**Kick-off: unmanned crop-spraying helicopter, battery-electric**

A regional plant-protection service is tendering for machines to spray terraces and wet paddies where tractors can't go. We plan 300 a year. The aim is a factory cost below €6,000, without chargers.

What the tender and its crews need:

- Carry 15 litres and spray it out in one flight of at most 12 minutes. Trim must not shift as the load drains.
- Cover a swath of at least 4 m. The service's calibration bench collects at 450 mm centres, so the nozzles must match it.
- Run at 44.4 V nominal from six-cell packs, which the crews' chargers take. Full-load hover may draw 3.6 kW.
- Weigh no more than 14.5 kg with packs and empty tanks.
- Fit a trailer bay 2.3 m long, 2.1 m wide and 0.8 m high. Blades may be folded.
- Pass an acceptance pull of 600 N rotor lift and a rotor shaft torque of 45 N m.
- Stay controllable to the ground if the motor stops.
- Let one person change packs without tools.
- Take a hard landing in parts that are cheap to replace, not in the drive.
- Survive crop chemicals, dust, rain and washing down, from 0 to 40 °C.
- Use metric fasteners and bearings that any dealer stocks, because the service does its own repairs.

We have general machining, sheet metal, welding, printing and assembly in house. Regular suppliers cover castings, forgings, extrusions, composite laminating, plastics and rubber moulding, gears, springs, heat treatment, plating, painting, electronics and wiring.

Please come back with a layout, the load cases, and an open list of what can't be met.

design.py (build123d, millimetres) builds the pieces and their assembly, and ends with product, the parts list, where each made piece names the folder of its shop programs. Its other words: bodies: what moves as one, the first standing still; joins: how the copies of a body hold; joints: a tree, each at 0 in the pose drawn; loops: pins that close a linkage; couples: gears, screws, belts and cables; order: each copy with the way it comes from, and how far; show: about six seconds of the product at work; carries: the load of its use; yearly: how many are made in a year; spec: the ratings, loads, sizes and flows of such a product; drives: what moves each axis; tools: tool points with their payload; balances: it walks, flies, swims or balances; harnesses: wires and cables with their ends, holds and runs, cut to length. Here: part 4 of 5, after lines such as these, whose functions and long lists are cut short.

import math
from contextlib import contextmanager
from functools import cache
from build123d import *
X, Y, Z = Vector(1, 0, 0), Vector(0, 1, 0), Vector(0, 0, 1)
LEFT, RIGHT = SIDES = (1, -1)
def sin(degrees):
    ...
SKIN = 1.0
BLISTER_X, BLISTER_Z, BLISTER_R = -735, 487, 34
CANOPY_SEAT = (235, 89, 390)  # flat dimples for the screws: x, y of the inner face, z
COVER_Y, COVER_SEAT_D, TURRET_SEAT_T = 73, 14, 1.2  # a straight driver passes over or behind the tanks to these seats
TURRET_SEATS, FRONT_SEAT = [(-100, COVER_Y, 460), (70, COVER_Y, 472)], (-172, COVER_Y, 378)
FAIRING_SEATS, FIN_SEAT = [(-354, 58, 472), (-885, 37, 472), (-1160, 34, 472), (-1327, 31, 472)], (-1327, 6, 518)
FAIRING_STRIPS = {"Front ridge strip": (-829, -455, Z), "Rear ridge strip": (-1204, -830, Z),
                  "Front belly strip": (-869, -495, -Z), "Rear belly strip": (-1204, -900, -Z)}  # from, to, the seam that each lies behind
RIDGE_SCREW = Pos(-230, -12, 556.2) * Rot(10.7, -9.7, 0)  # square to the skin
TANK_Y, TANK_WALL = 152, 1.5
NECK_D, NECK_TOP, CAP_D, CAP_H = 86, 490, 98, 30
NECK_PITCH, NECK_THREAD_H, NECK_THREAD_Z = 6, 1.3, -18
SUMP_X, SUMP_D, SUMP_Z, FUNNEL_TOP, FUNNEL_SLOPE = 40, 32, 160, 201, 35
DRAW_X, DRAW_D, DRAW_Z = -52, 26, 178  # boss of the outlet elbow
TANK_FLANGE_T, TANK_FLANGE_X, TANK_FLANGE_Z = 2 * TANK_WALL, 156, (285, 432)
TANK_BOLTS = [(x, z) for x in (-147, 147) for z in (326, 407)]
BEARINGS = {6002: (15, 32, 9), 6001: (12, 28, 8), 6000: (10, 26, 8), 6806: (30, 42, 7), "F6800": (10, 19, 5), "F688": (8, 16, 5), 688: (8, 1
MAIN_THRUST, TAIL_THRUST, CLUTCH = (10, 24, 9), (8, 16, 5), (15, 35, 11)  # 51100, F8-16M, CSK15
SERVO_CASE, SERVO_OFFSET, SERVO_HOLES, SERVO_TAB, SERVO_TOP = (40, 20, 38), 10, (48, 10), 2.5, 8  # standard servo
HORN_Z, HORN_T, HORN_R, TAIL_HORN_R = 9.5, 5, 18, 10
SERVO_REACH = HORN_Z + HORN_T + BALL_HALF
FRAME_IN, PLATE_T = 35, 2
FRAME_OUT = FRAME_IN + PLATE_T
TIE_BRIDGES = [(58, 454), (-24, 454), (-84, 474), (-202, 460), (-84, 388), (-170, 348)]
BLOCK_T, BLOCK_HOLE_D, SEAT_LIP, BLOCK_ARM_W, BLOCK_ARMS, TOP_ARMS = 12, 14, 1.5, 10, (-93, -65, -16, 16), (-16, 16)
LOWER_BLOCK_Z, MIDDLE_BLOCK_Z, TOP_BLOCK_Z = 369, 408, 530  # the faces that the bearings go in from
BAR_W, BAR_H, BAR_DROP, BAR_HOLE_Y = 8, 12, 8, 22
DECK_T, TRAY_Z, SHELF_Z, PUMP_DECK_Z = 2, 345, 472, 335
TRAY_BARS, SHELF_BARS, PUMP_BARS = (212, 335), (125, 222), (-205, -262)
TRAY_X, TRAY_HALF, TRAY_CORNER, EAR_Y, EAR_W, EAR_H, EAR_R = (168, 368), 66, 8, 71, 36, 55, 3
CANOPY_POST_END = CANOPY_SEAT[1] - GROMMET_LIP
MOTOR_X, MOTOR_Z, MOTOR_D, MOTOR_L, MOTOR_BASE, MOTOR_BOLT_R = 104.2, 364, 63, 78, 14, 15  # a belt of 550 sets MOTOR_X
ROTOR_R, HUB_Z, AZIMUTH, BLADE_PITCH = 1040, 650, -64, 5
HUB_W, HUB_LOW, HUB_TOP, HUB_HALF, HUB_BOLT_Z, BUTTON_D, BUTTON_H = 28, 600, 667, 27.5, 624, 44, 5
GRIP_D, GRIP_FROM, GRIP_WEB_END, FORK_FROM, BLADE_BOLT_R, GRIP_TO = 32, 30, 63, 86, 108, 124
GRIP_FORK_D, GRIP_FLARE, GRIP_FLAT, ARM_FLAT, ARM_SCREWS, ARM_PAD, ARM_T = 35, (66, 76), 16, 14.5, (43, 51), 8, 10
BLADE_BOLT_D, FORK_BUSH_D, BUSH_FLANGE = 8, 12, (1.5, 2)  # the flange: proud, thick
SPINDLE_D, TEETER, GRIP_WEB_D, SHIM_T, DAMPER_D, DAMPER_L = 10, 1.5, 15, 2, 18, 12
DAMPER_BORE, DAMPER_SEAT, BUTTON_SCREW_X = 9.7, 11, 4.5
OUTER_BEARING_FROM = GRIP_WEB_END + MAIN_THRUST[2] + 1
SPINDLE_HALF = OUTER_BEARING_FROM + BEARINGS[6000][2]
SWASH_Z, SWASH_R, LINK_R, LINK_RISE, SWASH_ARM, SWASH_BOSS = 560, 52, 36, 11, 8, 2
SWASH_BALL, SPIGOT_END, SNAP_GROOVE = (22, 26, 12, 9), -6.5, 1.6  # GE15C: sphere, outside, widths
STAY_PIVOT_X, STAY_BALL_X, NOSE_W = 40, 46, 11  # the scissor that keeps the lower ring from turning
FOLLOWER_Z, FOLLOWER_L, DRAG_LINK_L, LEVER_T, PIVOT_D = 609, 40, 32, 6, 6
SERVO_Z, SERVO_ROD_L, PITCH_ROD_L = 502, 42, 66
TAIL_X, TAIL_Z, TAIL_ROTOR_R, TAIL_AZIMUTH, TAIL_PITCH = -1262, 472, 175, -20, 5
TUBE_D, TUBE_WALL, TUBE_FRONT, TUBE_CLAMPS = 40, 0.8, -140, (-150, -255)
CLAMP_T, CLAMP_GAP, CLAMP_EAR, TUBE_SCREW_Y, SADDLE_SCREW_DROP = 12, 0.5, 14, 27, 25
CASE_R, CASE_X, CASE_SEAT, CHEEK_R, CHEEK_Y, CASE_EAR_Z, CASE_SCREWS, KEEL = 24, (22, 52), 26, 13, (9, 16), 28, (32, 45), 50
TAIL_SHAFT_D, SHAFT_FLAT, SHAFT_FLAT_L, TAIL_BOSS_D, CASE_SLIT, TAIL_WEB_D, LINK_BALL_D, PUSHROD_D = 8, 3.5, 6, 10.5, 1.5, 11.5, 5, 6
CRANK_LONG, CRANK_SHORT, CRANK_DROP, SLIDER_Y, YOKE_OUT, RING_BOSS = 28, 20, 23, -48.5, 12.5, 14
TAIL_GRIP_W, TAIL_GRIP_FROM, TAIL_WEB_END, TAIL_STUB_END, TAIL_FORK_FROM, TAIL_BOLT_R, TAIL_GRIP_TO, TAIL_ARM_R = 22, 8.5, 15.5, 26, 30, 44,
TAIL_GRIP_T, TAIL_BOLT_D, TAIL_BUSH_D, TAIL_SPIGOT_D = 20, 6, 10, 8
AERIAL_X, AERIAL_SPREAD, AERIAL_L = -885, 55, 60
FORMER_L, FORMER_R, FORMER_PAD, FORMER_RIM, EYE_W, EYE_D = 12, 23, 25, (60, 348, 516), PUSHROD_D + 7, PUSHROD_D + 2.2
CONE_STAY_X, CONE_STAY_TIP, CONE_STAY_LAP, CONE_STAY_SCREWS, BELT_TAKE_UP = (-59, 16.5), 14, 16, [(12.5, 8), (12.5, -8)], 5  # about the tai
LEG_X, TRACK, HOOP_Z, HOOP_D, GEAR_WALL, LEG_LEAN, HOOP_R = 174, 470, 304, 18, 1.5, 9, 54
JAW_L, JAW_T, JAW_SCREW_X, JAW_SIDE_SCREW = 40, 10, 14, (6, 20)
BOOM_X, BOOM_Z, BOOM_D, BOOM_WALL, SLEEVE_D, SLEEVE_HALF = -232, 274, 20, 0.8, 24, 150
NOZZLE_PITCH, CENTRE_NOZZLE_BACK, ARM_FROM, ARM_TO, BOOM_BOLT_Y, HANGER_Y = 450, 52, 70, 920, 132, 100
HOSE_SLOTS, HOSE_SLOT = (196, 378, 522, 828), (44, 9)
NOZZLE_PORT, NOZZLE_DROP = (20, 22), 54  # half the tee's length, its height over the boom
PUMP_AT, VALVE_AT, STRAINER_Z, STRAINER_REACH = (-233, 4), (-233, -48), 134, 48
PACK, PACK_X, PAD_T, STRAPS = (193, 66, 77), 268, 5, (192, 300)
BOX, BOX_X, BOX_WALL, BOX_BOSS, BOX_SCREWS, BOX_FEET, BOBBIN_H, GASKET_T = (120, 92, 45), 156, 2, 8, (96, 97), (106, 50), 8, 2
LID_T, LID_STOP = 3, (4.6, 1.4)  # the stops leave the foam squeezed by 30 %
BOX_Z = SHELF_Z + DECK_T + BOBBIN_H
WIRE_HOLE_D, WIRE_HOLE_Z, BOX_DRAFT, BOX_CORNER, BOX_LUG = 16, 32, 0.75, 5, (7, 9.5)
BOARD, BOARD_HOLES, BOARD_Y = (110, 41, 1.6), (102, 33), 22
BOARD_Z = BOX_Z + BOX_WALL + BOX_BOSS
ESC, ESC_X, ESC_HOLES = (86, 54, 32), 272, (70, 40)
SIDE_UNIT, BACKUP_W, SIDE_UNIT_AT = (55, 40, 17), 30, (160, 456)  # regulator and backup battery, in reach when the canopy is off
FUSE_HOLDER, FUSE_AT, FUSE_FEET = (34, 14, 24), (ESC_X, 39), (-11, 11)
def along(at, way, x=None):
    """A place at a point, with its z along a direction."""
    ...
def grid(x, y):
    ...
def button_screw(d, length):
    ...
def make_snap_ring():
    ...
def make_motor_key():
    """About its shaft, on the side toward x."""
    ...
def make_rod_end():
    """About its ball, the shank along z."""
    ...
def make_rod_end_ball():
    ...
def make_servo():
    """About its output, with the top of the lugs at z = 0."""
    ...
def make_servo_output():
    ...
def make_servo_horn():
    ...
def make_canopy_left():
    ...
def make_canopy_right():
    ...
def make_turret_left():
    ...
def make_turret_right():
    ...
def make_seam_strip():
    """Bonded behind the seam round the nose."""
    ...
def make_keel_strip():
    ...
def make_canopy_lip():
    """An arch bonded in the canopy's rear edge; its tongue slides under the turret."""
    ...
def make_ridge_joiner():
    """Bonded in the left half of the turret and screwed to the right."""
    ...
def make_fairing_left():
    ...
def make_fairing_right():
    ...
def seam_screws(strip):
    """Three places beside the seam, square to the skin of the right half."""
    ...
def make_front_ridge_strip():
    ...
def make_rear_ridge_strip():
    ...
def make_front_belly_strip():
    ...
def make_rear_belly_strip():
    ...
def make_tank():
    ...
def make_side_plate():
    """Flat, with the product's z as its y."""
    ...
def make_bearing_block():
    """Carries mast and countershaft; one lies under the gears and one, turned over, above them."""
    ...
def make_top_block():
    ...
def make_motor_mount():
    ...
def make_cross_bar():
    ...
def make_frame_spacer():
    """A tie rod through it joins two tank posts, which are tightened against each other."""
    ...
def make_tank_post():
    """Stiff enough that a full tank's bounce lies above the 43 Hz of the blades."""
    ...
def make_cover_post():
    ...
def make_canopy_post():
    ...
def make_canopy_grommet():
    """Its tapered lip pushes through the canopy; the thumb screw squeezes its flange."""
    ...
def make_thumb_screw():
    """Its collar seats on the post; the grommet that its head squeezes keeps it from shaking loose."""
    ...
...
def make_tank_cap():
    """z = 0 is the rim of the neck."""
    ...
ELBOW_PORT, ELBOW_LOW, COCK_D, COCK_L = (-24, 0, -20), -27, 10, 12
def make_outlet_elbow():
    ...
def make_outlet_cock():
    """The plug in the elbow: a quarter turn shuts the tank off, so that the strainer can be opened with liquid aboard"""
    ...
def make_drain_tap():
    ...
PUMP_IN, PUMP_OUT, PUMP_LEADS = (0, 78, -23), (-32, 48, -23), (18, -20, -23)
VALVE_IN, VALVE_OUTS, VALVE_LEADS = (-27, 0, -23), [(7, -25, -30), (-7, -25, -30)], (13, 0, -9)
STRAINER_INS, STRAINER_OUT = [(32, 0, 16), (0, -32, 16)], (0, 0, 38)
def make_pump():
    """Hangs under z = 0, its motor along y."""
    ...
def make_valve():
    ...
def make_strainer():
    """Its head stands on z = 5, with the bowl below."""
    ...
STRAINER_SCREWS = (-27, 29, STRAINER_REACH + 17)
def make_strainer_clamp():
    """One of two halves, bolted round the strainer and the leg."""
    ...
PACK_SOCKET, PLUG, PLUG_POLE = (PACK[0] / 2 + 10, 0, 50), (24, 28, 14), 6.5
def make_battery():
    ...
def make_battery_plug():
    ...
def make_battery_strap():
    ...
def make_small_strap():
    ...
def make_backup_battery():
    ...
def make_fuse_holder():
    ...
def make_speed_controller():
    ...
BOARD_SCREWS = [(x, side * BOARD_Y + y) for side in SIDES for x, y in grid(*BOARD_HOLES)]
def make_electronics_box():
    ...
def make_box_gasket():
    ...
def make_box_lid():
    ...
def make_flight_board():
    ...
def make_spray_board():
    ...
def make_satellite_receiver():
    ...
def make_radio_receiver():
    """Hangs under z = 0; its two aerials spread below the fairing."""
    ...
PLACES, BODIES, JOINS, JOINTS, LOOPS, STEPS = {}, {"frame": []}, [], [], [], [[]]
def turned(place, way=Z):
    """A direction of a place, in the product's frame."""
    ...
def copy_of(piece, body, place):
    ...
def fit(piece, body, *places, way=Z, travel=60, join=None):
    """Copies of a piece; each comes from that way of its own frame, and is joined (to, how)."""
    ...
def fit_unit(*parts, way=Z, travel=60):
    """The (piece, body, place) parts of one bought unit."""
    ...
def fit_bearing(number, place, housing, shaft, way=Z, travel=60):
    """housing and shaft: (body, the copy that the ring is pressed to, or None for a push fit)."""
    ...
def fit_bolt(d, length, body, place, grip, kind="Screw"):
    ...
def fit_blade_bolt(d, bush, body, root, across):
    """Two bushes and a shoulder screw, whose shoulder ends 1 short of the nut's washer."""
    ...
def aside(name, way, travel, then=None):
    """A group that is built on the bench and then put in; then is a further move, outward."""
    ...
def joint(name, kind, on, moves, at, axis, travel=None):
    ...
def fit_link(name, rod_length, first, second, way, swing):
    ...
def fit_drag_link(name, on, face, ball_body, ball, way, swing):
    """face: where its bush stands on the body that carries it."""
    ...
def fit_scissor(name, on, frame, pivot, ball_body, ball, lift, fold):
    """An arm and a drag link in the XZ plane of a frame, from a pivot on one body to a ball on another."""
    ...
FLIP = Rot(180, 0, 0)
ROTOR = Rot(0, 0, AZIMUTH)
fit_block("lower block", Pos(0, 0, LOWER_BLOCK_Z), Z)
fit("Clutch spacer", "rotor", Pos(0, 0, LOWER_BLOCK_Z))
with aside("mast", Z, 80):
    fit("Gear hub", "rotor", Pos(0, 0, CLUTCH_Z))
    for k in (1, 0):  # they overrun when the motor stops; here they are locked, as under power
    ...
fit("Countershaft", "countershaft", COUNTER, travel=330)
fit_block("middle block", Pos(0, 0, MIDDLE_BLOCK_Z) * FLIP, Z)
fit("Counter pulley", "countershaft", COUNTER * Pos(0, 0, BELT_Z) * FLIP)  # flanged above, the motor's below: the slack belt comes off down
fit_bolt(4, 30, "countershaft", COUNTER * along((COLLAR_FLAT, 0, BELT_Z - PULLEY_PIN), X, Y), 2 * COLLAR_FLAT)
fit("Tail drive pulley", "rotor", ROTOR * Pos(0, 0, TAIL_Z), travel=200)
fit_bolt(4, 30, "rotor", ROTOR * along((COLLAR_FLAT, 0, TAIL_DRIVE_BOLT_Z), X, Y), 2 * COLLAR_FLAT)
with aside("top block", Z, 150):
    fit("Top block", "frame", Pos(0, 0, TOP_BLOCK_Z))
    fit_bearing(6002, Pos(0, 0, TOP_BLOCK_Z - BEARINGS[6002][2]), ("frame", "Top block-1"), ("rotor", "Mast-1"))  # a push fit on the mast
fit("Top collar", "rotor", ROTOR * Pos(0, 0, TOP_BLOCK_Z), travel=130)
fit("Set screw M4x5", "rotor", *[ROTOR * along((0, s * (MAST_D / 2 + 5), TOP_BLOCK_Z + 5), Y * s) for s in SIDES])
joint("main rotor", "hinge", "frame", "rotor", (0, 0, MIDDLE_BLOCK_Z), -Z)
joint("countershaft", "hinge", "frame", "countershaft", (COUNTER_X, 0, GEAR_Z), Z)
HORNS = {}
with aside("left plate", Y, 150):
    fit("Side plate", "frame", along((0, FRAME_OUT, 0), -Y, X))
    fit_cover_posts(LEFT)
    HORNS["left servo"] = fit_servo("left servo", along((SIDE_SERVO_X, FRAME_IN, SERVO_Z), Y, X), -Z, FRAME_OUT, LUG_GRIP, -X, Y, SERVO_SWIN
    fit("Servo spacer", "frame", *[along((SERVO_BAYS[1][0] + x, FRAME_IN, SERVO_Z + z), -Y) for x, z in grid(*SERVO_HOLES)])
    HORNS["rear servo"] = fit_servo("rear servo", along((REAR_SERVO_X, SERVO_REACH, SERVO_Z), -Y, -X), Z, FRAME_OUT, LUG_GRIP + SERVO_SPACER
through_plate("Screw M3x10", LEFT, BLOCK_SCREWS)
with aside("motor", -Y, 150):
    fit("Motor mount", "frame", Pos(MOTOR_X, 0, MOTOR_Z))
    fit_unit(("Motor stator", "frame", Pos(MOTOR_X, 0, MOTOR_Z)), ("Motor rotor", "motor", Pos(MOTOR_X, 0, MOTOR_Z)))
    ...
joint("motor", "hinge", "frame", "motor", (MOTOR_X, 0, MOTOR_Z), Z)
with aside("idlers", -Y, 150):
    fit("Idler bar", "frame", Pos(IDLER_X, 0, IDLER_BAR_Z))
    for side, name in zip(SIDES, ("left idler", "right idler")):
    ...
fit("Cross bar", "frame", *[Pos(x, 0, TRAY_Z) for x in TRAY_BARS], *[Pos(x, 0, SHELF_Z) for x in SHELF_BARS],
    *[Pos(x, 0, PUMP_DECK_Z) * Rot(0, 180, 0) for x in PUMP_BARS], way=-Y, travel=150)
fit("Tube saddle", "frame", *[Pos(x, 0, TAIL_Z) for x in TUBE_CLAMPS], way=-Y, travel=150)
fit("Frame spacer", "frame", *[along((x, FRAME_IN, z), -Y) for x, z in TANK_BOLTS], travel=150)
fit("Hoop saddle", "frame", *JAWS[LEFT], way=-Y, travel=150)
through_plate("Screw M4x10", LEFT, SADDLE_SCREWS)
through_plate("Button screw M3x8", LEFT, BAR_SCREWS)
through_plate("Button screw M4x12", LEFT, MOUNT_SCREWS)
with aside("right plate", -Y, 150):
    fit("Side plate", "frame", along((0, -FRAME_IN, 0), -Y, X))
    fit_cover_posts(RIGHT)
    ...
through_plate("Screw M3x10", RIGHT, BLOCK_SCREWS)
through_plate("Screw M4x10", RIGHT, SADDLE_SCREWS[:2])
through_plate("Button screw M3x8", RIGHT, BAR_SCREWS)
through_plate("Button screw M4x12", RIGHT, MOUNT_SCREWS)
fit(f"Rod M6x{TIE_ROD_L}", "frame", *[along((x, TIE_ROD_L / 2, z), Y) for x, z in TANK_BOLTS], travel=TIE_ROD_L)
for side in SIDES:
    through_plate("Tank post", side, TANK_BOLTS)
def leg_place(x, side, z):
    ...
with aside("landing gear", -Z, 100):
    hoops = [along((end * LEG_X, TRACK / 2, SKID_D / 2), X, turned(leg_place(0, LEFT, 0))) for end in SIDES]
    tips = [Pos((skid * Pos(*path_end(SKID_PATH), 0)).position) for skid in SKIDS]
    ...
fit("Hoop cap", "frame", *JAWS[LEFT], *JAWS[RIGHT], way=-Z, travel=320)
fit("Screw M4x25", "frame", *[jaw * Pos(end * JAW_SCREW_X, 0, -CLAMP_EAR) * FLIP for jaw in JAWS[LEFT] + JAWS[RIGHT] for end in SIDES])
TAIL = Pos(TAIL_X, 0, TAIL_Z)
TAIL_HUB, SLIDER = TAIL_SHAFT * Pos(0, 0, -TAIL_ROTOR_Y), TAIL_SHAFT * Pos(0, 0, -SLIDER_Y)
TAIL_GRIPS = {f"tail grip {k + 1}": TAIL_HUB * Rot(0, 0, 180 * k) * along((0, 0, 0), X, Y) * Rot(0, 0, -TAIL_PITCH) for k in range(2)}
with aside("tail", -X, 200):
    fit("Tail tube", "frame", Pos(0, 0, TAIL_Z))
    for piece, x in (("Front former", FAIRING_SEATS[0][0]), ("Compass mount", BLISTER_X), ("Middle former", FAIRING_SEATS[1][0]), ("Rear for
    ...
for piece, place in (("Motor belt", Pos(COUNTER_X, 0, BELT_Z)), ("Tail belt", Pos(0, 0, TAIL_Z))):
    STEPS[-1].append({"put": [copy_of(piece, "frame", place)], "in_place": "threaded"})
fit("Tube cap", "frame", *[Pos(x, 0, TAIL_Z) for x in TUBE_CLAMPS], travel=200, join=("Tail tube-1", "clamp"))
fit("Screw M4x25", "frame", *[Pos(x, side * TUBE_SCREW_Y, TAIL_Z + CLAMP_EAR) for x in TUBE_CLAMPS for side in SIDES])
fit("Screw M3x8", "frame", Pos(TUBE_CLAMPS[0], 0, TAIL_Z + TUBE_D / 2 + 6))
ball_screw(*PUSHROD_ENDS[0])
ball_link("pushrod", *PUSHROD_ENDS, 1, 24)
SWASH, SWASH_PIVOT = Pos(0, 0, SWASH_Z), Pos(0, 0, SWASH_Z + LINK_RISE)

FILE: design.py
with aside("swashplate", Z, 120):
    fit("Lower swash ring", "lower swash", SWASH)
    fit_bearing(6806, SWASH * Pos(0, 0, -BEARINGS[6806][2] / 2), ("lower swash", "Lower swash ring-1"), ("upper swash", "Upper swash ring-1"))
    keepers = [SWASH * Rot(0, 0, angle) * Pos(KEEPER_R, 0, BEARINGS[6806][2] / 2) for angle in SERVO_ANGLES]  # with the snap ring they bear the links' pull
    fit("Wide washer M3", "lower swash", *keepers)
    fit("Button screw M3x8", "lower swash", *[keeper * Pos(0, 0, 0.8) for keeper in keepers])
    fit("Upper swash ring", "upper swash", SWASH * ROTOR)
    fit("Snap ring", "upper swash", SWASH * Pos(0, 0, -BEARINGS[6806][2] / 2 - SNAP_GROOVE), way=-Z, join=("Upper swash ring-1", "snap"))
    JOINS.append([fit_unit(("Swash ball seat", "upper swash", SWASH_PIVOT), ("Swash ball", "swash ball", SWASH_PIVOT), way=-Z)[0], "Upper swash ring-1", "press"])
joint("collective", "slide", "rotor", "swash ball", SWASH_PIVOT.position, Z, [-5, 5])  # -3 to +13 degrees of pitch; this limit and the next are the autopilot's
joint("cyclic", "ball", "swash ball", "upper swash", SWASH_PIVOT.position, Z, [-8, 8])
joint("swash bearing", "hinge", "upper swash", "lower swash", SWASH.position, Z)
fit_scissor("stay", "frame", Pos(), (STAY_PIVOT_X, NOSE_W / 2, TOP_BLOCK_Z - BLOCK_T / 2), "lower swash",
            along((STAY_BALL_X, (NOSE_W - HUB_W) / 2, SWASH_Z), -Y), [-14, 14], [-25, 25])
for name, angle in zip(("left", "right", "rear"), SERVO_ANGLES):
    fit_link(f"{name} link", SERVO_ROD_L, (f"{name} servo", HORNS[f"{name} servo"] * Pos(HORN_R, 0, SERVO_REACH)),
             ("lower swash", SWASH * Rot(0, 0, angle) * along((SWASH_R, 0, 0), X)), Z * 0.6 + X.rotate(Axis.Z, angle), (50, 4))

# Rotor head.
HUB = ROTOR * Pos(0, 0, HUB_Z)
GRIPS = {f"grip {k + 1}": HUB * Rot(0, 0, 180 * k) * along((0, 0, 0), X, -Y) * Rot(0, 0, -BLADE_PITCH) for k in range(2)}
with aside("head", Z, 80):
    fit("Rotor hub", "rotor", HUB)
    fit("Damper", "rotor", *[grip * Pos(0, 0, HUB_HALF - DAMPER_SEAT) for grip in GRIPS.values()])  # the shims squeeze them
    fit("Spindle", "rotor", GRIPS["grip 1"], travel=120)  # it teeters 3 degrees in the dampers; here it is one body with the hub
    for k, (name, grip) in enumerate(GRIPS.items()):
        fit("Head shim", "rotor", grip * Pos(0, 0, GRIP_FROM - SHIM_T))
        with aside(name, turned(grip), 60):
            holder = fit("Main grip", name, grip)
            fit_bearing(6000, grip * Pos(0, 0, GRIP_FROM), (name, holder), ("rotor", None), -Z)
            fit("Pitch arm", name, grip * along((0, 0, 0), Y, Z), way=Y)
            fit("Screw M3x14", name, *[grip * along((ARM_FLAT + ARM_PAD, 0, z), X) for z in ARM_SCREWS])
        # 4.9 kN of pull: web, thrust bearing, shim, inner ring, screw. The radial bearings stand 43 apart against the coning moment.
        fit_unit(("Main thrust race", name, grip * Pos(0, 0, GRIP_WEB_END)), ("Main thrust washer", "rotor", grip * Pos(0, 0, GRIP_WEB_END)), travel=90)
        fit("Shim 10x16", "rotor", grip * Pos(0, 0, OUTER_BEARING_FROM - 1), travel=90)
        fit_bearing(6000, grip * Pos(0, 0, OUTER_BEARING_FROM), (name, None), ("rotor", None), travel=90)
        fit("Wide washer M6", "rotor", grip * Pos(0, 0, SPINDLE_HALF), travel=90)
        fit("Screw M6x16", "rotor", grip * Pos(0, 0, SPINDLE_HALF + 1.6), travel=90)
        joint(f"blade pitch {k + 1}", "hinge", "rotor", name, (grip * Pos(0, 0, GRIP_WEB_END)).position, turned(grip, -Z), [-12 - BLADE_PITCH, 22 - BLADE_PITCH])
    fit("Head button", "rotor", ROTOR * Pos(0, 0, HUB_TOP))
    fit("Button screw M3x12", "rotor", *[ROTOR * Pos(side * BUTTON_SCREW_X, 0, HUB_TOP + BUTTON_H) for side in SIDES])
fit_bolt(5, 35, "rotor", ROTOR * along((HUB_W / 2, 0, HUB_BOLT_Z), X, Y), HUB_W)
for k in range(2):
    fit_scissor(f"follower {k + 1}", "rotor", ROTOR * Rot(0, 0, 180 * k), (0, HUB_W / 2, FOLLOWER_Z), "upper swash", along((LINK_R, 0, SWASH_Z + LINK_RISE), X), [-18, 18], [-30, 30])
for k, (name, grip) in enumerate(GRIPS.items()):
    half = ROTOR * Rot(0, 0, 180 * k)
    fit_link(f"pitch link {k + 1}", PITCH_ROD_L, (name, grip * along((LINK_R, 0, 0), X)), ("upper swash", half * along((0, -LINK_R, SWASH_Z + LINK_RISE), -Y)), turned(half, Z - Y), (12, 16))

# Electrics and pump.
TRAY_TOP, EAR = TRAY_Z + DECK_T, CANOPY_SEAT
with aside("battery tray", X, 250):
    fit("Battery tray", "frame", Pos(0, 0, TRAY_Z))
    fit("Battery pad", "frame", Pos(0, 0, TRAY_TOP), join=("Battery tray-1", "glue"))
    fit("Canopy post", "frame", *[along((EAR[0], side * (EAR_Y + DECK_T), EAR[2]), Y * side) for side in SIDES])
    ears = [along((EAR[0], side * EAR_Y, EAR[2]), Y * -side) for side in SIDES]
    fit("Button screw M4x8", "frame", *ears, travel=20)
    fit("Pack bumper", "frame", *ears, travel=20, join=("Battery tray-1", "glue"))
fit("Button screw M3x8", "frame", *[Pos(x, y, TRAY_TOP) for x, y in bar_holes(TRAY_BARS)])
with aside("shelf", Z, 220):
    fit("Shelf", "frame", Pos(0, 0, SHELF_Z))
    fit("Rubber mount", "frame", *[Pos(BOX_X + x, y, SHELF_Z + DECK_T) for x, y in grid(*BOX_FEET)])
    fit("Speed controller", "frame", Pos(ESC_X, 0, SHELF_Z + DECK_T))
    fit("Fuse holder", "frame", Pos(*FUSE_AT, SHELF_Z + DECK_T))
    fit("Button screw M3x8", "frame", *[Pos(x, y, SHELF_Z) * FLIP for x, y in FUSE_SCREWS])
    fit("Button screw M3x5", "frame", *[Pos(BOX_X + x, y, SHELF_Z) * FLIP for x, y in grid(*BOX_FEET)])
    fit("Button screw M3x8", "frame", *[Pos(ESC_X + x, y, SHELF_Z) * FLIP for x, y in grid(*ESC_HOLES)])
fit("Button screw M3x8", "frame", *[Pos(x, y, SHELF_Z + DECK_T) for x, y in bar_holes(SHELF_BARS)])
CASE = Pos(BOX_X, 0, BOX_Z)
fit("Electronics box", "frame", CASE, travel=200)
fit("Button screw M3x5", "frame", *[CASE * Pos(x, y, BOX_WALL) for x, y in grid(*BOX_FEET)])
fit("Flight board", "frame", Pos(BOX_X, -BOARD_Y, BOARD_Z), travel=200)
fit("Spray board", "frame", Pos(BOX_X, BOARD_Y, BOARD_Z), travel=200)
fit("Tapping screw 2.9x9.5", "frame", *[Pos(BOX_X + x, y, BOARD_Z + BOARD[2]) for x, y in BOARD_SCREWS])
# The bundles fill their grommets; the gaps between the wires let the barometer breathe.
fit("Cable grommet", "frame", *[CASE * along((0, side * (BOX[1] / 2 - BOX_WALL), WIRE_HOLE_Z), Y * side) for side in SIDES])
for piece, side in (("Servo regulator", LEFT), ("Backup battery", RIGHT)):
    place = along((SIDE_UNIT_AT[0], side * FRAME_OUT, SIDE_UNIT_AT[1]), Y * side, X)
    unit, strap = fit(piece, "frame", place, travel=120), copy_of("Small strap", "frame", place)
    STEPS[-1].append({"put": [strap], "in_place": "tied"})
    JOINS.append([strap, unit, "tie"])  # through two slots in the plate
PUMP, VALVE = Pos(*PUMP_AT, PUMP_DECK_Z - DECK_T), Pos(*VALVE_AT, PUMP_DECK_Z - DECK_T)
with aside("pump", -Z, 350):
    fit("Pump deck", "frame", Pos(0, 0, PUMP_DECK_Z - DECK_T))
    fit("Pump", "frame", PUMP, way=-Z)
    fit("Valve", "frame", VALVE, way=-Z)
    fit("Button screw M3x8", "frame", *[Pos(x, y, PUMP_DECK_Z) for x, y in PUMP_DECK_SCREWS])
fit("Button screw M3x8", "frame", *[Pos(x, y, PUMP_DECK_Z - DECK_T) * FLIP for x, y in bar_holes(PUMP_BARS)])
fit("Box gasket", "frame", CASE * Pos(0, 0, BOX[2]))
fit("Box lid", "frame", CASE * Pos(0, 0, BOX[2] + LID_STOP[1]))
fit("Tapping screw 2.9x13", "frame", *[CASE * Pos(x, y, BOX[2] + LID_STOP[1] + LID_T) for x, y in grid(*BOX_SCREWS)])

# Spray boom.
BOOM = Pos(BOOM_X, 0, BOOM_Z)
HANGERS = [Pos(-LEG_X, side * HANGER_Y, HOOP_Z) for side in SIDES]


def fit_nozzle(place, on, way, travel):
    fit("Nozzle body", "frame", place, way=way, travel=travel, join=(on, "clamp"))
    fit("Nozzle cap", "frame", place * Pos(0, 0, -NOZZLE_DROP), way=-Z)


with aside("boom", -Z, 20, X * -200):
    fit("Boom sleeve", "frame", BOOM)
    fit("Centre bracket", "frame", BOOM, way=Y, travel=200, join=("Boom sleeve-1", "glue"))
    fit_nozzle(BOOM * Pos(-CENTRE_NOZZLE_BACK, 0, 0), "Centre bracket-1", -Y, 200)
    for k, (side, hanger) in enumerate(zip(SIDES, HANGERS)):
        arm = BOOM * Rot(0, 0, 180 * k)
        fit("Boom hanger", "frame", hanger, way=Y * side, travel=80)
        fit("Set screw M4x5", "frame", arm * Pos(0, HANGER_Y, -SLEEVE_D / 2 - 5) * FLIP)
        tube = fit("Boom arm", "frame", arm, way=Y, travel=100)
        fit_bolt(4, 30, "frame", arm * Pos(0, BOOM_BOLT_Y, SLEEVE_D / 2), SLEEVE_D)
        fit_nozzle(BOOM * Pos(0, side * NOZZLE_PITCH, 0), tube, Y * side, 520)
        fit_nozzle(BOOM * Pos(0, side * 2 * NOZZLE_PITCH, 0), tube, Y * side, 60)
        fit("Port plug", "frame", arm * along((0, 2 * NOZZLE_PITCH + NOZZLE_PORT[0], NOZZLE_PORT[1]), Y), join=(f"Nozzle body-{2 * k + 3}", "press"))  # the port's collet grips it
        fit("Boom plug", "frame", arm * along((0, ARM_TO, 0), Y), join=(tube, "press"))
for side, hanger in zip(SIDES, HANGERS):
    fit("Hoop cap", "frame", hanger * FLIP, way=Y * -side)  # slides in along the hoop, under the tank post
fit("Screw M4x25", "frame", *[hanger * Pos(end * JAW_SCREW_X, 0, CLAMP_EAR) for hanger in HANGERS for end in SIDES])
JOINS += [[f"Hoop cap-{k + 1}", f"Hoop-{hoop}", "clamp"] for k, hoop in enumerate((1, 2, 1, 2, 2, 2))]
STRAINER = leg_place(-LEG_X, LEFT, STRAINER_Z) * Pos(0, -STRAINER_REACH, 0)
fit("Strainer clamp", "frame", STRAINER, way=X, join=("Hoop-2", "clamp"))
fit("Strainer", "frame", STRAINER, way=-X)
fit("Strainer clamp", "frame", STRAINER * Rot(0, 180, 0), way=X, join=("Hoop-2", "clamp"))
for y in STRAINER_SCREWS:
    fit_bolt(3, 16, "frame", STRAINER * along((-5, y, 0), -X, Z), 10, "Button screw")

# Shell.
with aside("cone stay", Y, 60):
    fit("Cone stay", "frame", TAIL * along((0, CHEEK_Y[1] + PLATE_T, 0), -Y, X))
    fit("Cone former", "frame", Pos(FAIRING_SEATS[3][0], 0, TAIL_Z), way=-X, join=("Cone stay-1", "glue"))
fit("Button screw M3x8", "frame", *[TAIL * along((x, CHEEK_Y[1] + PLATE_T, z), Y) for x, z in CONE_STAY_SCREWS])
with aside("left fairing", Y, 250):
    fit("Fairing left", "frame", Pos())
    for piece in FAIRING_STRIPS:
        fit(piece, "frame", Pos(), way=-Y, join=("Fairing left-1", "glue"))
fit("Fairing right", "frame", Pos(), way=-Y, travel=250)
for seats, screw in ((FAIRING_SEATS, "Tapping screw 2.9x9.5"), ([FIN_SEAT], "Tapping screw 2.9x6.5")):
    fit(screw, "frame", *[along((x, side * (y + SKIN), z), Y * side) for x, y, z in seats for side in SIDES])
fit("Tapping screw 2.9x9.5", "frame", *[place for piece in FAIRING_STRIPS for place in seam_screws(piece)], travel=20)
with aside("left turret", Y, 250):
    fit("Turret left", "frame", Pos())
    fit("Ridge joiner", "frame", Pos(), way=-Z, travel=20, join=("Turret left-1", "glue"))
fit("Turret right", "frame", Pos(), way=-Y, travel=250)
fit("Tapping screw 2.9x9.5", "frame", RIDGE_SCREW)
for seats, sheet in ((TURRET_SEATS, TURRET_SEAT_T), ([FRONT_SEAT], SKIN)):
    fit("Button screw M5x10", "frame", *[along((x, side * (y + sheet), z), Y * side) for x, y, z in seats for side in SIDES])

# Tanks.
for side, name in zip(SIDES, ("left tank", "right tank")):
    with aside(name, Y * side, 200):
        tank = fit("Tank", "frame", Pos(0, side * TANK_Y, 0))
        for fitting, x, z in (("Outlet elbow", DRAW_X, DRAW_Z), ("Drain tap", SUMP_X, SUMP_Z)):
            seal = fit("Tank grommet", "frame", Pos(x, side * TANK_Y, z), way=-Z, join=(tank, "press"))
            parts = [(fitting, "frame")] + [("Outlet cock", f"{name} cock")] * (x == DRAW_X)
            JOINS.append([fit_unit(*[(*part, Pos(x, side * TANK_Y, z)) for part in parts], way=-Z)[0], seal, "snap"])
        joint(f"{name} cock", "hinge", "frame", f"{name} cock", (DRAW_X, side * TANK_Y, DRAW_Z + ELBOW_PORT[2]), Z, [0, 90])
        JOINTS[-1]["holds_by"] = [f"{piece}-{len(PLACES[piece])}" for piece in ("Outlet elbow", "Outlet cock")]
        fit("Tank cap", "frame", Pos(0, side * TANK_Y, NECK_TOP), travel=CAP_H)
        STEPS[-1][-1] |= {"lead": NECK_PITCH, "at": (0, side * TANK_Y, NECK_TOP)}
    bolts = [along((x, side * (TANK_Y + TANK_FLANGE_T / 2), z), Y * side) for x, z in TANK_BOLTS]
    fit("Washer M5", "frame", *bolts)
    fit("Button screw M5x12", "frame", *[bolt * Pos(0, 0, 1) for bolt in bolts])

# Tail rotor, outside the fairing.
fit("Tail hub", "tail rotor", TAIL_HUB * along((0, 0, 0), X, -Y), way=-Y)
fit("Set screw M4x5", "tail rotor", TAIL_HUB * along((0, SHAFT_FLAT + 5, 0), Y))
for k, (name, grip) in enumerate(TAIL_GRIPS.items()):
    with aside(name, turned(grip), 40):
        holder = fit("Tail grip", name, grip)
        fit_bearing(688, grip * Pos(0, 0, TAIL_GRIP_FROM), (name, holder), ("tail rotor", None), -Z)
        fit_unit(("Tail thrust race", name, grip * Pos(0, 0, TAIL_WEB_END)), ("Tail thrust washer", "tail rotor", grip * Pos(0, 0, TAIL_WEB_END)))
        fit("Shim 8x12", "tail rotor", grip * Pos(0, 0, TAIL_WEB_END + TAIL_THRUST[2]))  # 2 kN of pull, on the same way as in the head
        fit_bearing(688, grip * Pos(0, 0, TAIL_STUB_END - BEARINGS[688][2]), (name, None), ("tail rotor", None))
    fit("Wide washer M4", "tail rotor", grip * Pos(0, 0, TAIL_STUB_END))
    fit("Screw M4x10", "tail rotor", grip * Pos(0, 0, TAIL_STUB_END + 1))
    joint(f"tail pitch {k + 1}", "hinge", "tail rotor", name, (grip * Pos(0, 0, TAIL_WEB_END)).position, turned(grip, -Z), [-15.5 - TAIL_PITCH, 26 - TAIL_PITCH])
for k, (name, grip) in enumerate(TAIL_GRIPS.items()):
    fit_drag_link(f"tail link {k + 1}", "slider", SLIDER * Rot(0, 0, 180 * k) * along((YOKE_FACE, TAIL_ARM_R, YOKE_OUT), X),
                  name, grip * Pos(TAIL_ARM_R, 0, TAIL_LINK_SPAN) * FLIP, -Y, None)

# Blades. They can lag and fold in their forks; here they are fast
for name, grip in GRIPS.items():
    root = grip * along((0, 0, BLADE_BOLT_R), -Y, Z)
    fit("Main blade", name, root, way=X, travel=80)
    fit_blade_bolt(BLADE_BOLT_D, "Main fork bush", name, root, 2 * GRIP_FLAT)
for name, grip in TAIL_GRIPS.items():
    root = grip * along((0, 0, TAIL_BOLT_R), -Y, Z)
    fit("Tail blade", name, root, way=X, travel=30)
    fit_blade_bolt(TAIL_BOLT_D, "Tail fork bush", name, root * FLIP, TAIL_GRIP_W)

# Packs and canopy go on last, and come off by hand between flights.
PACKS = [Pos(PACK_X, side * PACK[1] / 2, TRAY_TOP + PAD_T) for side in SIDES]
for pack in PACKS:
    fit("Battery", "frame", pack, way=X, travel=220)
STEPS[-1].append({"put": [copy_of("Battery strap", "frame", Pos(x, 0, TRAY_Z)) for x in STRAPS], "in_place": "tied"})
JOINS += [[f"Battery strap-{k}", held, "tie"] for k in (1, 2) for held in ("Battery-1", "Battery-2", "Battery tray-1")]
for k, pack in enumerate(PACKS):
    fit("Battery plug", "frame", pack * Pos(PACK_SOCKET), way=X, join=(f"Battery-{k + 1}", "press"))  # held by its sprung contacts
with aside("canopy", X, 330):
    fit("Canopy left", "frame", Pos())
    strips = [fit(piece, "frame", Pos(), way=-Y, travel=120, join=("Canopy left-1", "glue")) for piece in ("Seam strip", "Keel strip", "Canopy lip")]
    fit("Canopy right", "frame", Pos(), way=-Y, travel=120)
    JOINS += [["Canopy right-1", strip, "glue"] for strip in strips]
    fit("Canopy grommet", "frame", *[along((EAR[0], side * EAR[1], EAR[2]), Y * side) for side in SIDES])
fit("Thumb screw", "frame", *[along((EAR[0], side * CANOPY_POST_END, EAR[2]), Y * side) for side in SIDES])


# ================================================================ wiring and plumbing
# Rails   44.4 V: two 6S packs in series, 80 A in the hover, 160 A for seconds -> speed controller; beside it a fuse of 10 A -> spray board (fuses 2 A and 6.3 A).
#         7.4 V 25 A: servo regulator -> four servos, each 2.1 A rated and 6.2 A stalled, behind its own fuse of 7 A.
#         6.6 V: the backup battery, charged from that rail, feeds it through a diode and a switch that the autopilot lets go when the packs are unplugged on the ground.
#         12 V 5 A: converter on the spray board -> pump and valve, each on a low-side switch with a diode across it.
#         3.3 V (autopilot) and 5 V (receivers, each fused): converters on the flight board, fed from the 12 V through "Spray link" or from the 7.4 V.
# Drives  Motor: speed controller, harness "Phases". Servos 1 to 4: flight board J3 to J6, harness "Signals". Pump, valve: spray board J3, J4, harness "Auxiliary power".
# Sensors Gyros and barometer on the flight board; GNSS with compass on J9 by CAN; the motor's current on J7; the packs' voltage and the pump's current through "Spray link".
# Warning The radio on J8 sends the state of packs and backup battery, and a pump that runs dry, to the pilot's transmitter.
# Cells   Each pack has its own protection; as on any aircraft, there is no fuse in the motor's leads.
# Stop    The drive is armed from the transmitter only. Throttle hold, or a lost link, cuts the throttle line and shuts the valve; the anti-spark plugs isolate the packs.
def socket(board, ref, keyed=None):
    return {"board": f"{board} board-1", "ref": ref} | ({"keyed": keyed} if keyed else {})


def wire_end(on, at, out, by="lead", **more):
    return {"on": on, "by": by, "at": Vector(at), "out": out, **more}


def hose_end(on, place, at, out):
    return wire_end(on, (place * Pos(at)).position, turned(place, out), "fitting")


def tie(on, at, way=-X):
    return {"tie": on, "at": Vector(at), "along": way}


def plate_tie(side, bridge, d):
    x, z = TIE_BRIDGES[bridge]
    return tie(f"Side plate-{SIDES.index(side) + 1}", (x, side * (FRAME_OUT + d / 2), z))


def fork(at, way):
    return {"at": Vector(at), "along": Vector(way).normalized()}


def cores(first, second, size, *nets):
    """Pin to like pin: (net, colour, amps) for each."""
    return [[net, f"{first}.{k}", f"{second}.{k}", f"{size} {colour}", amps] for k, (net, colour, amps) in enumerate(nets, 1)]


def single_run(name, after, first, second, length, *way, **load):
    return {"name": name, "after": after, "ends": {"a": first, "b": second}, "runs": [["a", length, *way, "b"]], **load}


def pack_lead(name, colour, first, second, length, *way):
    return single_run(name, "Battery plug-2", first, second, length, *way, wires=cores("a", "b", "AWG6 silicone", (name, colour, 80)))


def hose(name, after, d, first, second, length, *way):
    return single_run(name, after, first, second, length, *way, cables=[{"kind": f"PU hose, bore {d - 2}", "d": d, "from": "a", "to": "b"}])


def plug_cup(side, outer):
    k = SIDES.index(side)
    return wire_end(f"Battery plug-{k + 1}", (PACKS[k] * Pos(PACK_SOCKET) * Pos(PLUG[0], side * outer * PLUG_POLE, 0)).position, X, "solder")


def controller_lead(x, y, z, out, **more):
    return wire_end("Speed controller-1", (ESC_X + x, y, SHELF_Z + DECK_T + z), out, **more)


def servo_lead(k):
    place = PLACES["Servo"][k]
    return wire_end(f"Servo-{k + 1}", (place * Pos(SERVO_OFFSET + SERVO_CASE[0] / 2, 0, -25)).position, turned(place, X))


def nozzle_end(k, side):
    return hose_end(f"Nozzle body-{k}", PLACES["Nozzle body"][k - 1], (0, side * NOZZLE_PORT[0], NOZZLE_PORT[1]), Y * side)


def through_boom(side, first, second):
    """Down one slot of an arm, along its inside and up the next."""
    return [(BOOM_X, side * y, BOOM_Z + z) for y, z in ((first - 22, 18), (first, 9), (first + 30, 0), (second - 30, 0), (second, 9), (second + 22, 18))]


def side_unit_end(on, side, out, drop, **more):
    return wire_end(on, Vector(SIDE_UNIT_AT[0], side * (FRAME_OUT + SIDE_UNIT[2] / 2), SIDE_UNIT_AT[1] - drop) + out * (SIDE_UNIT[0] / 2), out, **more)


def fuse_lead(out):
    return wire_end("Fuse holder-1", Vector(*FUSE_AT, SHELF_Z + DECK_T + 16) + out * (FUSE_HOLDER[0] / 2), out)


NOSE, GROMMET_Z, TUBE_SHOULDER = ESC[0] / 2, BOX_Z + WIRE_HOLE_Z, (TUBE_D / 2 + 2.2) * sin(45)
HARNESSES = [
    pack_lead("Pack plus", "red", plug_cup(LEFT, 1), controller_lead(NOSE, 21, 12, X), 200, (432, 32, 436), (385, 24, 482)),
    pack_lead("Pack minus", "black", plug_cup(RIGHT, 1), controller_lead(NOSE, -21, 12, X), 200, (432, -32, 436), (385, -24, 482)),
    pack_lead("Series link", "blue", plug_cup(LEFT, -1), plug_cup(RIGHT, -1), 90, (430, 0, 400)),
    {"name": "Phases", "after": "@shelf",
     "ends": {"esc": controller_lead(NOSE, 0, 18, X, by="solder", row=Y, pitch=7), "motor": wire_end("Motor stator-1", (MOTOR_X + MOTOR_D / 2, 0, MOTOR_Z + 7), X, row=Y, pitch=7)},
     "holds": {"bar": tie("Cross bar-4", (SHELF_BARS[1], 0, SHELF_Z - BAR_H - 7))},
     "runs": [["esc", 180, (345, 0, 470), (315, 0, 448), "bar", 145, (175, 0, 445), (163, 0, 407), (157, 0, 385), "motor"]],
     "wires": cores("esc", "motor", "10 mm2 silicone", ("U", "red", 74), ("V", "yellow", 74), ("W", "black", 74))},
    single_run("Fuse lead", "@shelf", controller_lead(34, ESC[1] / 2, 16, Y), fuse_lead(X), 26, wires=cores("a", "b", "AWG18 silicone", ("Pack plus", "red", 2.6))),
    single_run("Spray link", "Cable grommet-2", socket("Flight", "J10"), socket("Spray", "J5"), 40,
               wires=cores("a", "b", "AWG26", ("SPRAY", "white", 0.01), ("GND", "black", 0.1), ("PUMP_SENSE", "blue", 0.01), ("PACK_SENSE", "yellow", 0.01),
                           ("AUX12V", "red", 0.15), ("GND", "black", 0.1))),
    {"name": "Auxiliary power", "after": "@pump",
     "ends": {"pack": socket("Spray", "J1", "yellow housing"), "feed": socket("Spray", "J2"), "to pump": socket("Spray", "J3", "blue housing"),
              "to valve": socket("Spray", "J4", "blue housing"), "rail": socket("Flight", "J1", "black housing"),
              "fuse": fuse_lead(-X), "esc": controller_lead(-34, ESC[1] / 2, 16, Y), "regulator": side_unit_end("Servo regulator-1", LEFT, -X, 9),
              "pump": wire_end("Pump-1", (PUMP * Pos(PUMP_LEADS)).position, X), "valve": wire_end("Valve-1", (VALVE * Pos(VALVE_LEADS)).position, X)},
     "holds": {"in": fork((BOX_X, 30, GROMMET_Z), Y), "wall": {"by": "Cable grommet-1", "at": (BOX_X, BOX[1] / 2 - 1, GROMMET_Z), "along": Y},
               "out": fork((BOX_X, 62, GROMMET_Z - 5), (0, 1, -1)), "supply": fork((222, 51, 491), (2, -1, 0)), "split": fork((112, 52, 476), -X),
               "t1": plate_tie(LEFT, 0, 4.6), "t2": plate_tie(LEFT, 1, 4.6), "t3": plate_tie(LEFT, 4, 4.6), "t4": plate_tie(LEFT, 5, 4.6), "deck": fork((-200, 12, 320), -Y)},
     "runs": [["pack", 48, "in"], ["feed", 36, "in"], ["to pump", 26, "in"], ["to valve", 35, "in"], ["rail", 88, (112, -12, 522), (140, 8, 522), "in"], ["in", 14, "wall", 19, "out"],
              ["out", 84, (185, 68, 496), "supply"], ["supply", 38, "fuse"], ["supply", 34, "esc"],
              ["out", 63, (140, 66, 492), "split"], ["split", 85, (95, 49, 461), "regulator"],
              {"via": ["split", 66, "t1", 83, "t2", 100, "t3", 100, "t4", 70, (-200, 36, 328), "deck"], "cover": "ties"}, ["deck", 39, "pump"], ["deck", 75, "valve"]],
     "wires": [["GND", "pack.1", "esc.1", "AWG18 silicone black", 2.6], ["PACK", "pack.2", "fuse.1", "AWG18 silicone red", 2.6],
               *cores("feed", "regulator", "AWG22 silicone", ("REG_FEED", "red", 1.7), ("GND", "black", 1.7)),
               ["SERVO", "rail.2", "regulator.3", "AWG16 silicone orange", 8.5], ["GND", "rail.1", "regulator.4", "AWG16 silicone black", 8.5],
               *cores("to pump", "pump", "AWG22 silicone", ("+12V", "red", 2.1), ("PUMP", "blue", 2.1)),
               *cores("to valve", "valve", "AWG22 silicone", ("+12V", "red", 0.35), ("VALVE", "green", 0.35))]},
    {"name": "Signals", "after": "@pump",
     "ends": {**{f"j{k}": socket("Flight", f"J{k + 3}", f"{colour} housing") for k, colour in enumerate(("red", "yellow", "blue", "black"))},
              **{f"servo{k}": servo_lead(k) for k in range(4)},
              "spare": socket("Flight", "J2", "blue housing"), "throttle": socket("Flight", "J7"),
              "link": socket("Flight", "J8", "white housing"), "can": socket("Flight", "J9", "black housing"),
              "backup": side_unit_end("Backup battery-1", RIGHT, X, 0, by="XT30", row=Z), "esc": controller_lead(-30, -ESC[1] / 2, 16, -Y),
              "gnss": wire_end("Satellite receiver-1", (BLISTER_X + 17, 0, TAIL_Z + FORMER_PAD + 4), X, "JST GH 4", row=Y),
              "radio": wire_end("Radio receiver-1", (AERIAL_X + 17, 0, TAIL_Z - FORMER_PAD - 5), X, "JST GH 4", row=Y)},
     "holds": {"in": fork((BOX_X, -30, GROMMET_Z), -Y), "wall": {"by": "Cable grommet-2", "at": (BOX_X, 1 - BOX[1] / 2, GROMMET_Z), "along": -Y},
               "out": fork((BOX_X, -62, GROMMET_Z - 5), (0, -1, -1)), "split": fork((116, -56, 480), -X), "across": fork((92, -26, SERVO_Z), Y),
               "t1": plate_tie(RIGHT, 0, 6.4), "t2": plate_tie(RIGHT, 1, 6.4), "t3": plate_tie(RIGHT, 2, 6.4), "t4": plate_tie(RIGHT, 3, 5),
               **{f"u{k}": tie("Tail tube-1", (-300 - 120 * k, -TUBE_SHOULDER, TAIL_Z + TUBE_SHOULDER)) for k in range(4)},
               "u4": tie("Tail tube-1", (-790, TUBE_D / 2 + 1.6, TAIL_Z))},
     "runs": [["j0", 57, "in"], ["j1", 44, "in"], ["j2", 35, "in"], ["j3", 30, "in"], ["spare", 56, (135, -24, 521), "in"], ["throttle", 35, "in"], ["link", 41, "in"], ["can", 62, "in"],
              ["in", 14, "wall", 19, "out"], ["out", 115, (200, -62, 500), (238, -48, 490), "esc"], ["out", 115, (185, -70, 488), (214, -56, 468), "backup"],
              ["out", 63, (142, -68, 494), "split"], ["split", 60, (94, -52, 496), "across"], ["across", 26, "servo2"], ["across", 50, (90, 0, SERVO_Z), "servo0"],
              {"via": ["split", 72, "t1", 83, "t2", 70, "t3"], "cover": "ties"},
              ["t3", 150, (-128, -36, 492), (-128, 30, 502), "servo1"], ["t3", 120, (-140, -52, 436), "servo3"],
              {"via": ["t3", 125, "t4", 115, (-258, -40, 476), "u0", 125, (-354, -19, 491), "u1", 125, "u2", 125, "u3"], "cover": "ties"},
              ["u3", 62, "gnss"], ["u3", 150, (-700, 6, 494), (-735, 24, 482), "u4", 92, (-830, 16, 452), "radio"]],
     "wires": [*[wire for k in range(4) for wire in cores(f"j{k}", f"servo{k}", "AWG22 silicone", (f"PWM{k + 1}", "orange", 0.01), (f"SERVO{k + 1}", "red", 2.1), ("GND", "brown", 2.1))],
               *cores("spare", "backup", "AWG18 silicone", ("GND", "black", 8.5), ("BACKUP", "red", 8.5)),
               *cores("throttle", "esc", "AWG26", ("THROTTLE", "white", 0.01), ("GND", "black", 0.01), ("ESC_DATA", "green", 0.01)),
               *cores("link", "radio", "AWG26", ("RADIO_5V", "red", 0.1), ("UPLINK", "white", 0.01), ("DOWNLINK", "green", 0.01), ("GND", "black", 0.1))],
     "cables": [{"kind": "4x0.08 twisted-pair cable", "d": 2.6, "from": "can", "to": "gnss",
                 "cores": [[net, str(k), str(k), colour, 0.06] for k, (net, colour) in enumerate((("GNSS_5V", "red"), ("CAN_H", "yellow"), ("CAN_L", "green"), ("GND", "black")), 1)]}]},
    hose("Left suction", "@right tank", 8, hose_end("Outlet elbow-1", PLACES["Outlet elbow"][0], ELBOW_PORT, -X), hose_end("Strainer-1", STRAINER, STRAINER_INS[0], X), 72),
    hose("Right suction", "@right tank", 8, hose_end("Outlet elbow-2", PLACES["Outlet elbow"][1], ELBOW_PORT, -X), hose_end("Strainer-1", STRAINER, STRAINER_INS[1], -Y), 360,
         (-150, -125, 152), (-174, 0, 132)),
    hose("Pump feed", "Strainer clamp-2", 8, hose_end("Strainer-1", STRAINER, STRAINER_OUT, Z), hose_end("Pump-1", PUMP, PUMP_IN, Y), 215, (-195, 152, 255), (-222, 128, 305)),
    hose("Pressure line", "Strainer clamp-2", 6, hose_end("Pump-1", PUMP, PUMP_OUT, -X), hose_end("Valve-1", VALVE, VALVE_IN, -X), 160, (-312, 2, 312)),
    hose("Centre line", "Strainer clamp-2", 6, hose_end("Valve-1", VALVE, VALVE_OUTS[1], -Y), nozzle_end(1, RIGHT), 145, (-268, -102, 302), (-292, -65, 298)),
    hose("Right inner line", "Strainer clamp-2", 6, hose_end("Valve-1", VALVE, VALVE_OUTS[0], -Y), nozzle_end(4, LEFT), 380, *through_boom(RIGHT, *HOSE_SLOTS[:2])),
    hose("Left inner line", "Strainer clamp-2", 6, nozzle_end(1, LEFT), nozzle_end(2, RIGHT), 440, (-270, 85, 297), *through_boom(LEFT, *HOSE_SLOTS[:2])),
    hose("Right outer line", "Strainer clamp-2", 6, nozzle_end(4, RIGHT), nozzle_end(5, LEFT), 430, *through_boom(RIGHT, *HOSE_SLOTS[2:])),
    hose("Left outer line", "Strainer clamp-2", 6, nozzle_end(2, LEFT), nozzle_end(3, RIGHT), 430, *through_boom(LEFT, *HOSE_SLOTS[2:])),
]


def placed(name, piece):
    return [place * piece for place in PLACES[name]]


if __name__ == "__main__":
    assembly = Compound(children=[
        *placed("Bearing block", make_bearing_block()),  # Bearing block
        *placed("Clutch spacer", make_clutch_spacer()),  # Clutch spacer
        *placed("Gear hub", make_gear_hub()),  # Gear hub
        *placed("Main gear", make_main_gear()),  # Main gear
        *placed("Mast", make_mast()),  # Mast
        *placed("Lift collar", make_lift_collar()),  # Lift collar
        *placed("Countershaft", make_countershaft()),  # Countershaft
        *placed("Counter pulley", make_counter_pulley()),  # Counter pulley
        *placed("Tail drive pulley", make_tail_drive_pulley()),  # Tail drive pulley
        *placed("Top block", make_top_block()),  # Top block
        *placed("Top collar", make_top_collar()),  # Top collar
        *placed("Side plate", make_side_plate()),  # Side plate

        *placed("Cover post", make_cover_post()),  # Cover post
        *placed("Servo", make_servo()),  # Servo
        *placed("Servo output", make_servo_output()),  # Servo output
        *placed("Servo horn", make_servo_horn()),  # Servo horn
        *placed("Servo spacer", make_servo_spacer()),  # Servo spacer
        *placed("Motor mount", make_motor_mount()),  # Motor mount
        *placed("Motor stator", make_motor_stator()),  # Motor stator
        *placed("Motor rotor", make_motor_rotor()),  # Motor rotor
        *placed("Motor key", make_motor_key()),  # Motor key
        *placed("Motor pulley", make_motor_pulley()),  # Motor pulley
        *placed("Idler bar", make_idler_bar()),  # Idler bar
        *placed("Idler", make_idler()),  # Idler
        *placed("Cross bar", make_cross_bar()),  # Cross bar
        *placed("Tube saddle", make_tube_saddle()),  # Tube saddle
        *placed("Frame spacer", make_frame_spacer()),  # Frame spacer
        *placed("Hoop saddle", make_hoop_saddle()),  # Hoop saddle
        *placed("Tank post", make_tank_post()),  # Tank post
        *placed("Hoop", make_hoop()),  # Hoop
        *placed("Side rail", make_side_rail()),  # Side rail
        *placed("Skid", make_skid()),  # Skid
        *placed("Wheel fork", make_wheel_fork()),  # Wheel fork
        *placed("Wheel", make_wheel()),  # Wheel
        *placed("Hoop cap", make_hoop_cap()),  # Hoop cap
        *placed("Tail tube", make_tail_tube()),  # Tail tube
        *placed("Front former", make_front_former()),  # Front former
        *placed("Compass mount", make_compass_mount()),  # Compass mount
        *placed("Middle former", make_middle_former()),  # Middle former
        *placed("Rear former", make_rear_former()),  # Rear former
        *placed("Satellite receiver", make_satellite_receiver()),  # Satellite receiver
        *placed("Radio receiver", make_radio_receiver()),  # Radio receiver
        *placed("Tail case", make_tail_case()),  # Tail case
        *placed("Bellcrank", make_bellcrank()),  # Bellcrank
        *placed("Pivot bush", make_pivot_bush()),  # Pivot bush
        *placed("Tail pulley", make_tail_pulley()),  # Tail pulley
        *placed("Tail flange", make_tail_flange()),  # Tail flange
        *placed("Tail shaft", make_tail_shaft()),  # Tail shaft
        *placed("Pitch ring", make_pitch_ring()),  # Pitch ring
        *placed("Slider sleeve", make_slider_sleeve()),  # Slider sleeve
        *placed("Pitch yoke", make_pitch_yoke()),  # Pitch yoke
        *placed("Link ball", make_link_ball()),  # Link ball
        *placed("Pushrod", make_pushrod()),  # Pushrod
        *placed("Rod end", make_rod_end()),  # Rod end
        *placed("Rod end ball", make_rod_end_ball()),  # Rod end ball
        *placed("Tail guard", make_tail_guard()),  # Tail guard
        *placed("Motor belt", make_motor_belt()),  # Motor belt
        *placed("Tail belt", make_tail_belt()),  # Tail belt
        *placed("Tube cap", make_tube_cap()),  # Tube cap
        *placed("Lower swash ring", make_lower_swash_ring()),  # Lower swash ring
        *placed("Upper swash ring", make_upper_swash_ring()),  # Upper swash ring
        *placed("Snap ring", make_snap_ring()),  # Snap ring
        *placed("Swash ball seat", make_swash_ball_seat()),  # Swash ball seat
        *placed("Swash ball", make_swash_ball()),  # Swash ball
        *placed("Follower arm", make_follower_arm()),  # Follower arm
        *placed("Drag link", make_drag_link()),  # Drag link
        *placed("Rotor hub", make_rotor_hub()),  # Rotor hub
        *placed("Damper", make_damper()),  # Damper
        *placed("Spindle", make_spindle()),  # Spindle
        *placed("Head shim", make_head_shim()),  # Head shim
        *placed("Main grip", make_main_grip()),  # Main grip
        *placed("Pitch arm", make_pitch_arm()),  # Pitch arm
        *placed("Head button", make_head_button()),  # Head button
        *placed("Battery tray", make_battery_tray()),  # Battery tray
        *placed("Battery pad", make_battery_pad()),  # Battery pad
        *placed("Canopy post", make_canopy_post()),  # Canopy post
        *placed("Pack bumper", make_pack_bumper()),  # Pack bumper
        *placed("Shelf", make_shelf()),  # Shelf
        *placed("Speed controller", make_speed_controller()),  # Speed controller
        *placed("Fuse holder", make_fuse_holder()),  # Fuse holder
        *placed("Electronics box", make_electronics_box()),  # Electronics box
        *placed("Flight board", make_flight_board()),  # Flight board
        *placed("Spray board", make_spray_board()),  # Spray board
        *placed("Small strap", make_small_strap()),  # Small strap
        *placed("Pump deck", make_pump_deck()),  # Pump deck
        *placed("Pump", make_pump()),  # Pump
        *placed("Valve", make_valve()),  # Valve
        *placed("Box gasket", make_box_gasket()),  # Box gasket
        *placed("Box lid", make_box_lid()),  # Box lid
        *placed("Boom sleeve", make_boom_sleeve()),  # Boom sleeve
        *placed("Centre bracket", make_centre_bracket()),  # Centre bracket
        *placed("Nozzle body", make_nozzle_body()),  # Nozzle body
        *placed("Nozzle cap", make_nozzle_cap()),  # Nozzle cap
        *placed("Boom hanger", make_boom_hanger()),  # Boom hanger
        *placed("Boom arm", make_boom_arm()),  # Boom arm
        *placed("Strainer clamp", make_strainer_clamp()),  # Strainer clamp
        *placed("Strainer", make_strainer()),  # Strainer
        *placed("Cone stay", make_cone_stay()),  # Cone stay
        *placed("Cone former", make_cone_former()),  # Cone former
        *placed("Fairing left", make_fairing_left()),  # Fairing left
        *placed("Front ridge strip", make_front_ridge_strip()),  # Front ridge strip
        *placed("Rear ridge strip", make_rear_ridge_strip()),  # Rear ridge strip
        *placed("Front belly strip", make_front_belly_strip()),  # Front belly strip
        *placed("Rear belly strip", make_rear_belly_strip()),  # Rear belly strip
        *placed("Fairing right", make_fairing_right()),  # Fairing right
        *placed("Turret left", make_turret_left()),  # Turret left
        *placed("Ridge joiner", make_ridge_joiner()),  # Ridge joiner
        *placed("Turret right", make_turret_right()),  # Turret right
        *placed("Tank", make_tank()),  # Tank
        *placed("Outlet elbow", make_outlet_elbow()),  # Outlet elbow
        *placed("Outlet cock", make_outlet_cock()),  # Outlet cock
        *placed("Drain tap", make_drain_tap()),  # Drain tap
        *placed("Tank cap", make_tank_cap()),  # Tank cap
        *placed("Tail hub", make_tail_hub()),  # Tail hub
        *placed("Tail grip", make_tail_grip()),  # Tail grip
        *placed("Main blade", make_main_blade()),  # Main blade
        *placed("Main fork bush", make_main_fork_bush()),  # Main fork bush
        *placed("Tail blade", make_tail_blade()),  # Tail blade
        *placed("Tail fork bush", make_tail_fork_bush()),  # Tail fork bush
        *placed("Battery", make_battery()),  # Battery
        *placed("Battery strap", make_battery_strap()),  # Battery strap
        *placed("Battery plug", make_battery_plug()),  # Battery plug
        *placed("Canopy left", make_canopy_left()),  # Canopy left
        *placed("Seam strip", make_seam_strip()),  # Seam strip
        *placed("Keel strip", make_keel_strip()),  # Keel strip
        *placed("Canopy lip", make_canopy_lip()),  # Canopy lip
        *placed("Canopy right", make_canopy_right()),  # Canopy right
        *placed("Canopy grommet", make_canopy_grommet()),  # Canopy grommet
        *placed("Thumb screw", make_thumb_screw()),  # Thumb screw
        *placed("Backup battery", make_backup_battery()),  # Backup battery
        *placed("Boom plug", tube_plug(BOOM_D, BOOM_WALL)),  # Boom plug
        *placed("Button screw M3x10", button_screw(3, 10)),  # Button screw M3x10
        *placed("Button screw M3x12", button_screw(3, 12)),  # Button screw M3x12
        *placed("Button screw M3x14", button_screw(3, 14)),  # Button screw M3x14
        *placed("Button screw M3x16", button_screw(3, 16)),  # Button screw M3x16
        *placed("Button screw M3x25", button_screw(3, 25)),  # Button screw M3x25
        *placed("Button screw M3x5", button_screw(3, 5)),  # Button screw M3x5
        *placed("Button screw M3x8", button_screw(3, 8)),  # Button screw M3x8
        *placed("Button screw M4x12", button_screw(4, 12)),  # Button screw M4x12
        *placed("Button screw M4x8", button_screw(4, 8)),  # Button screw M4x8
        *placed("Button screw M5x10", button_screw(5, 10)),  # Button screw M5x10
        *placed("Button screw M5x12", button_screw(5, 12)),  # Button screw M5x12
        *placed("Button screw M5x20", button_screw(5, 20)),  # Button screw M5x20
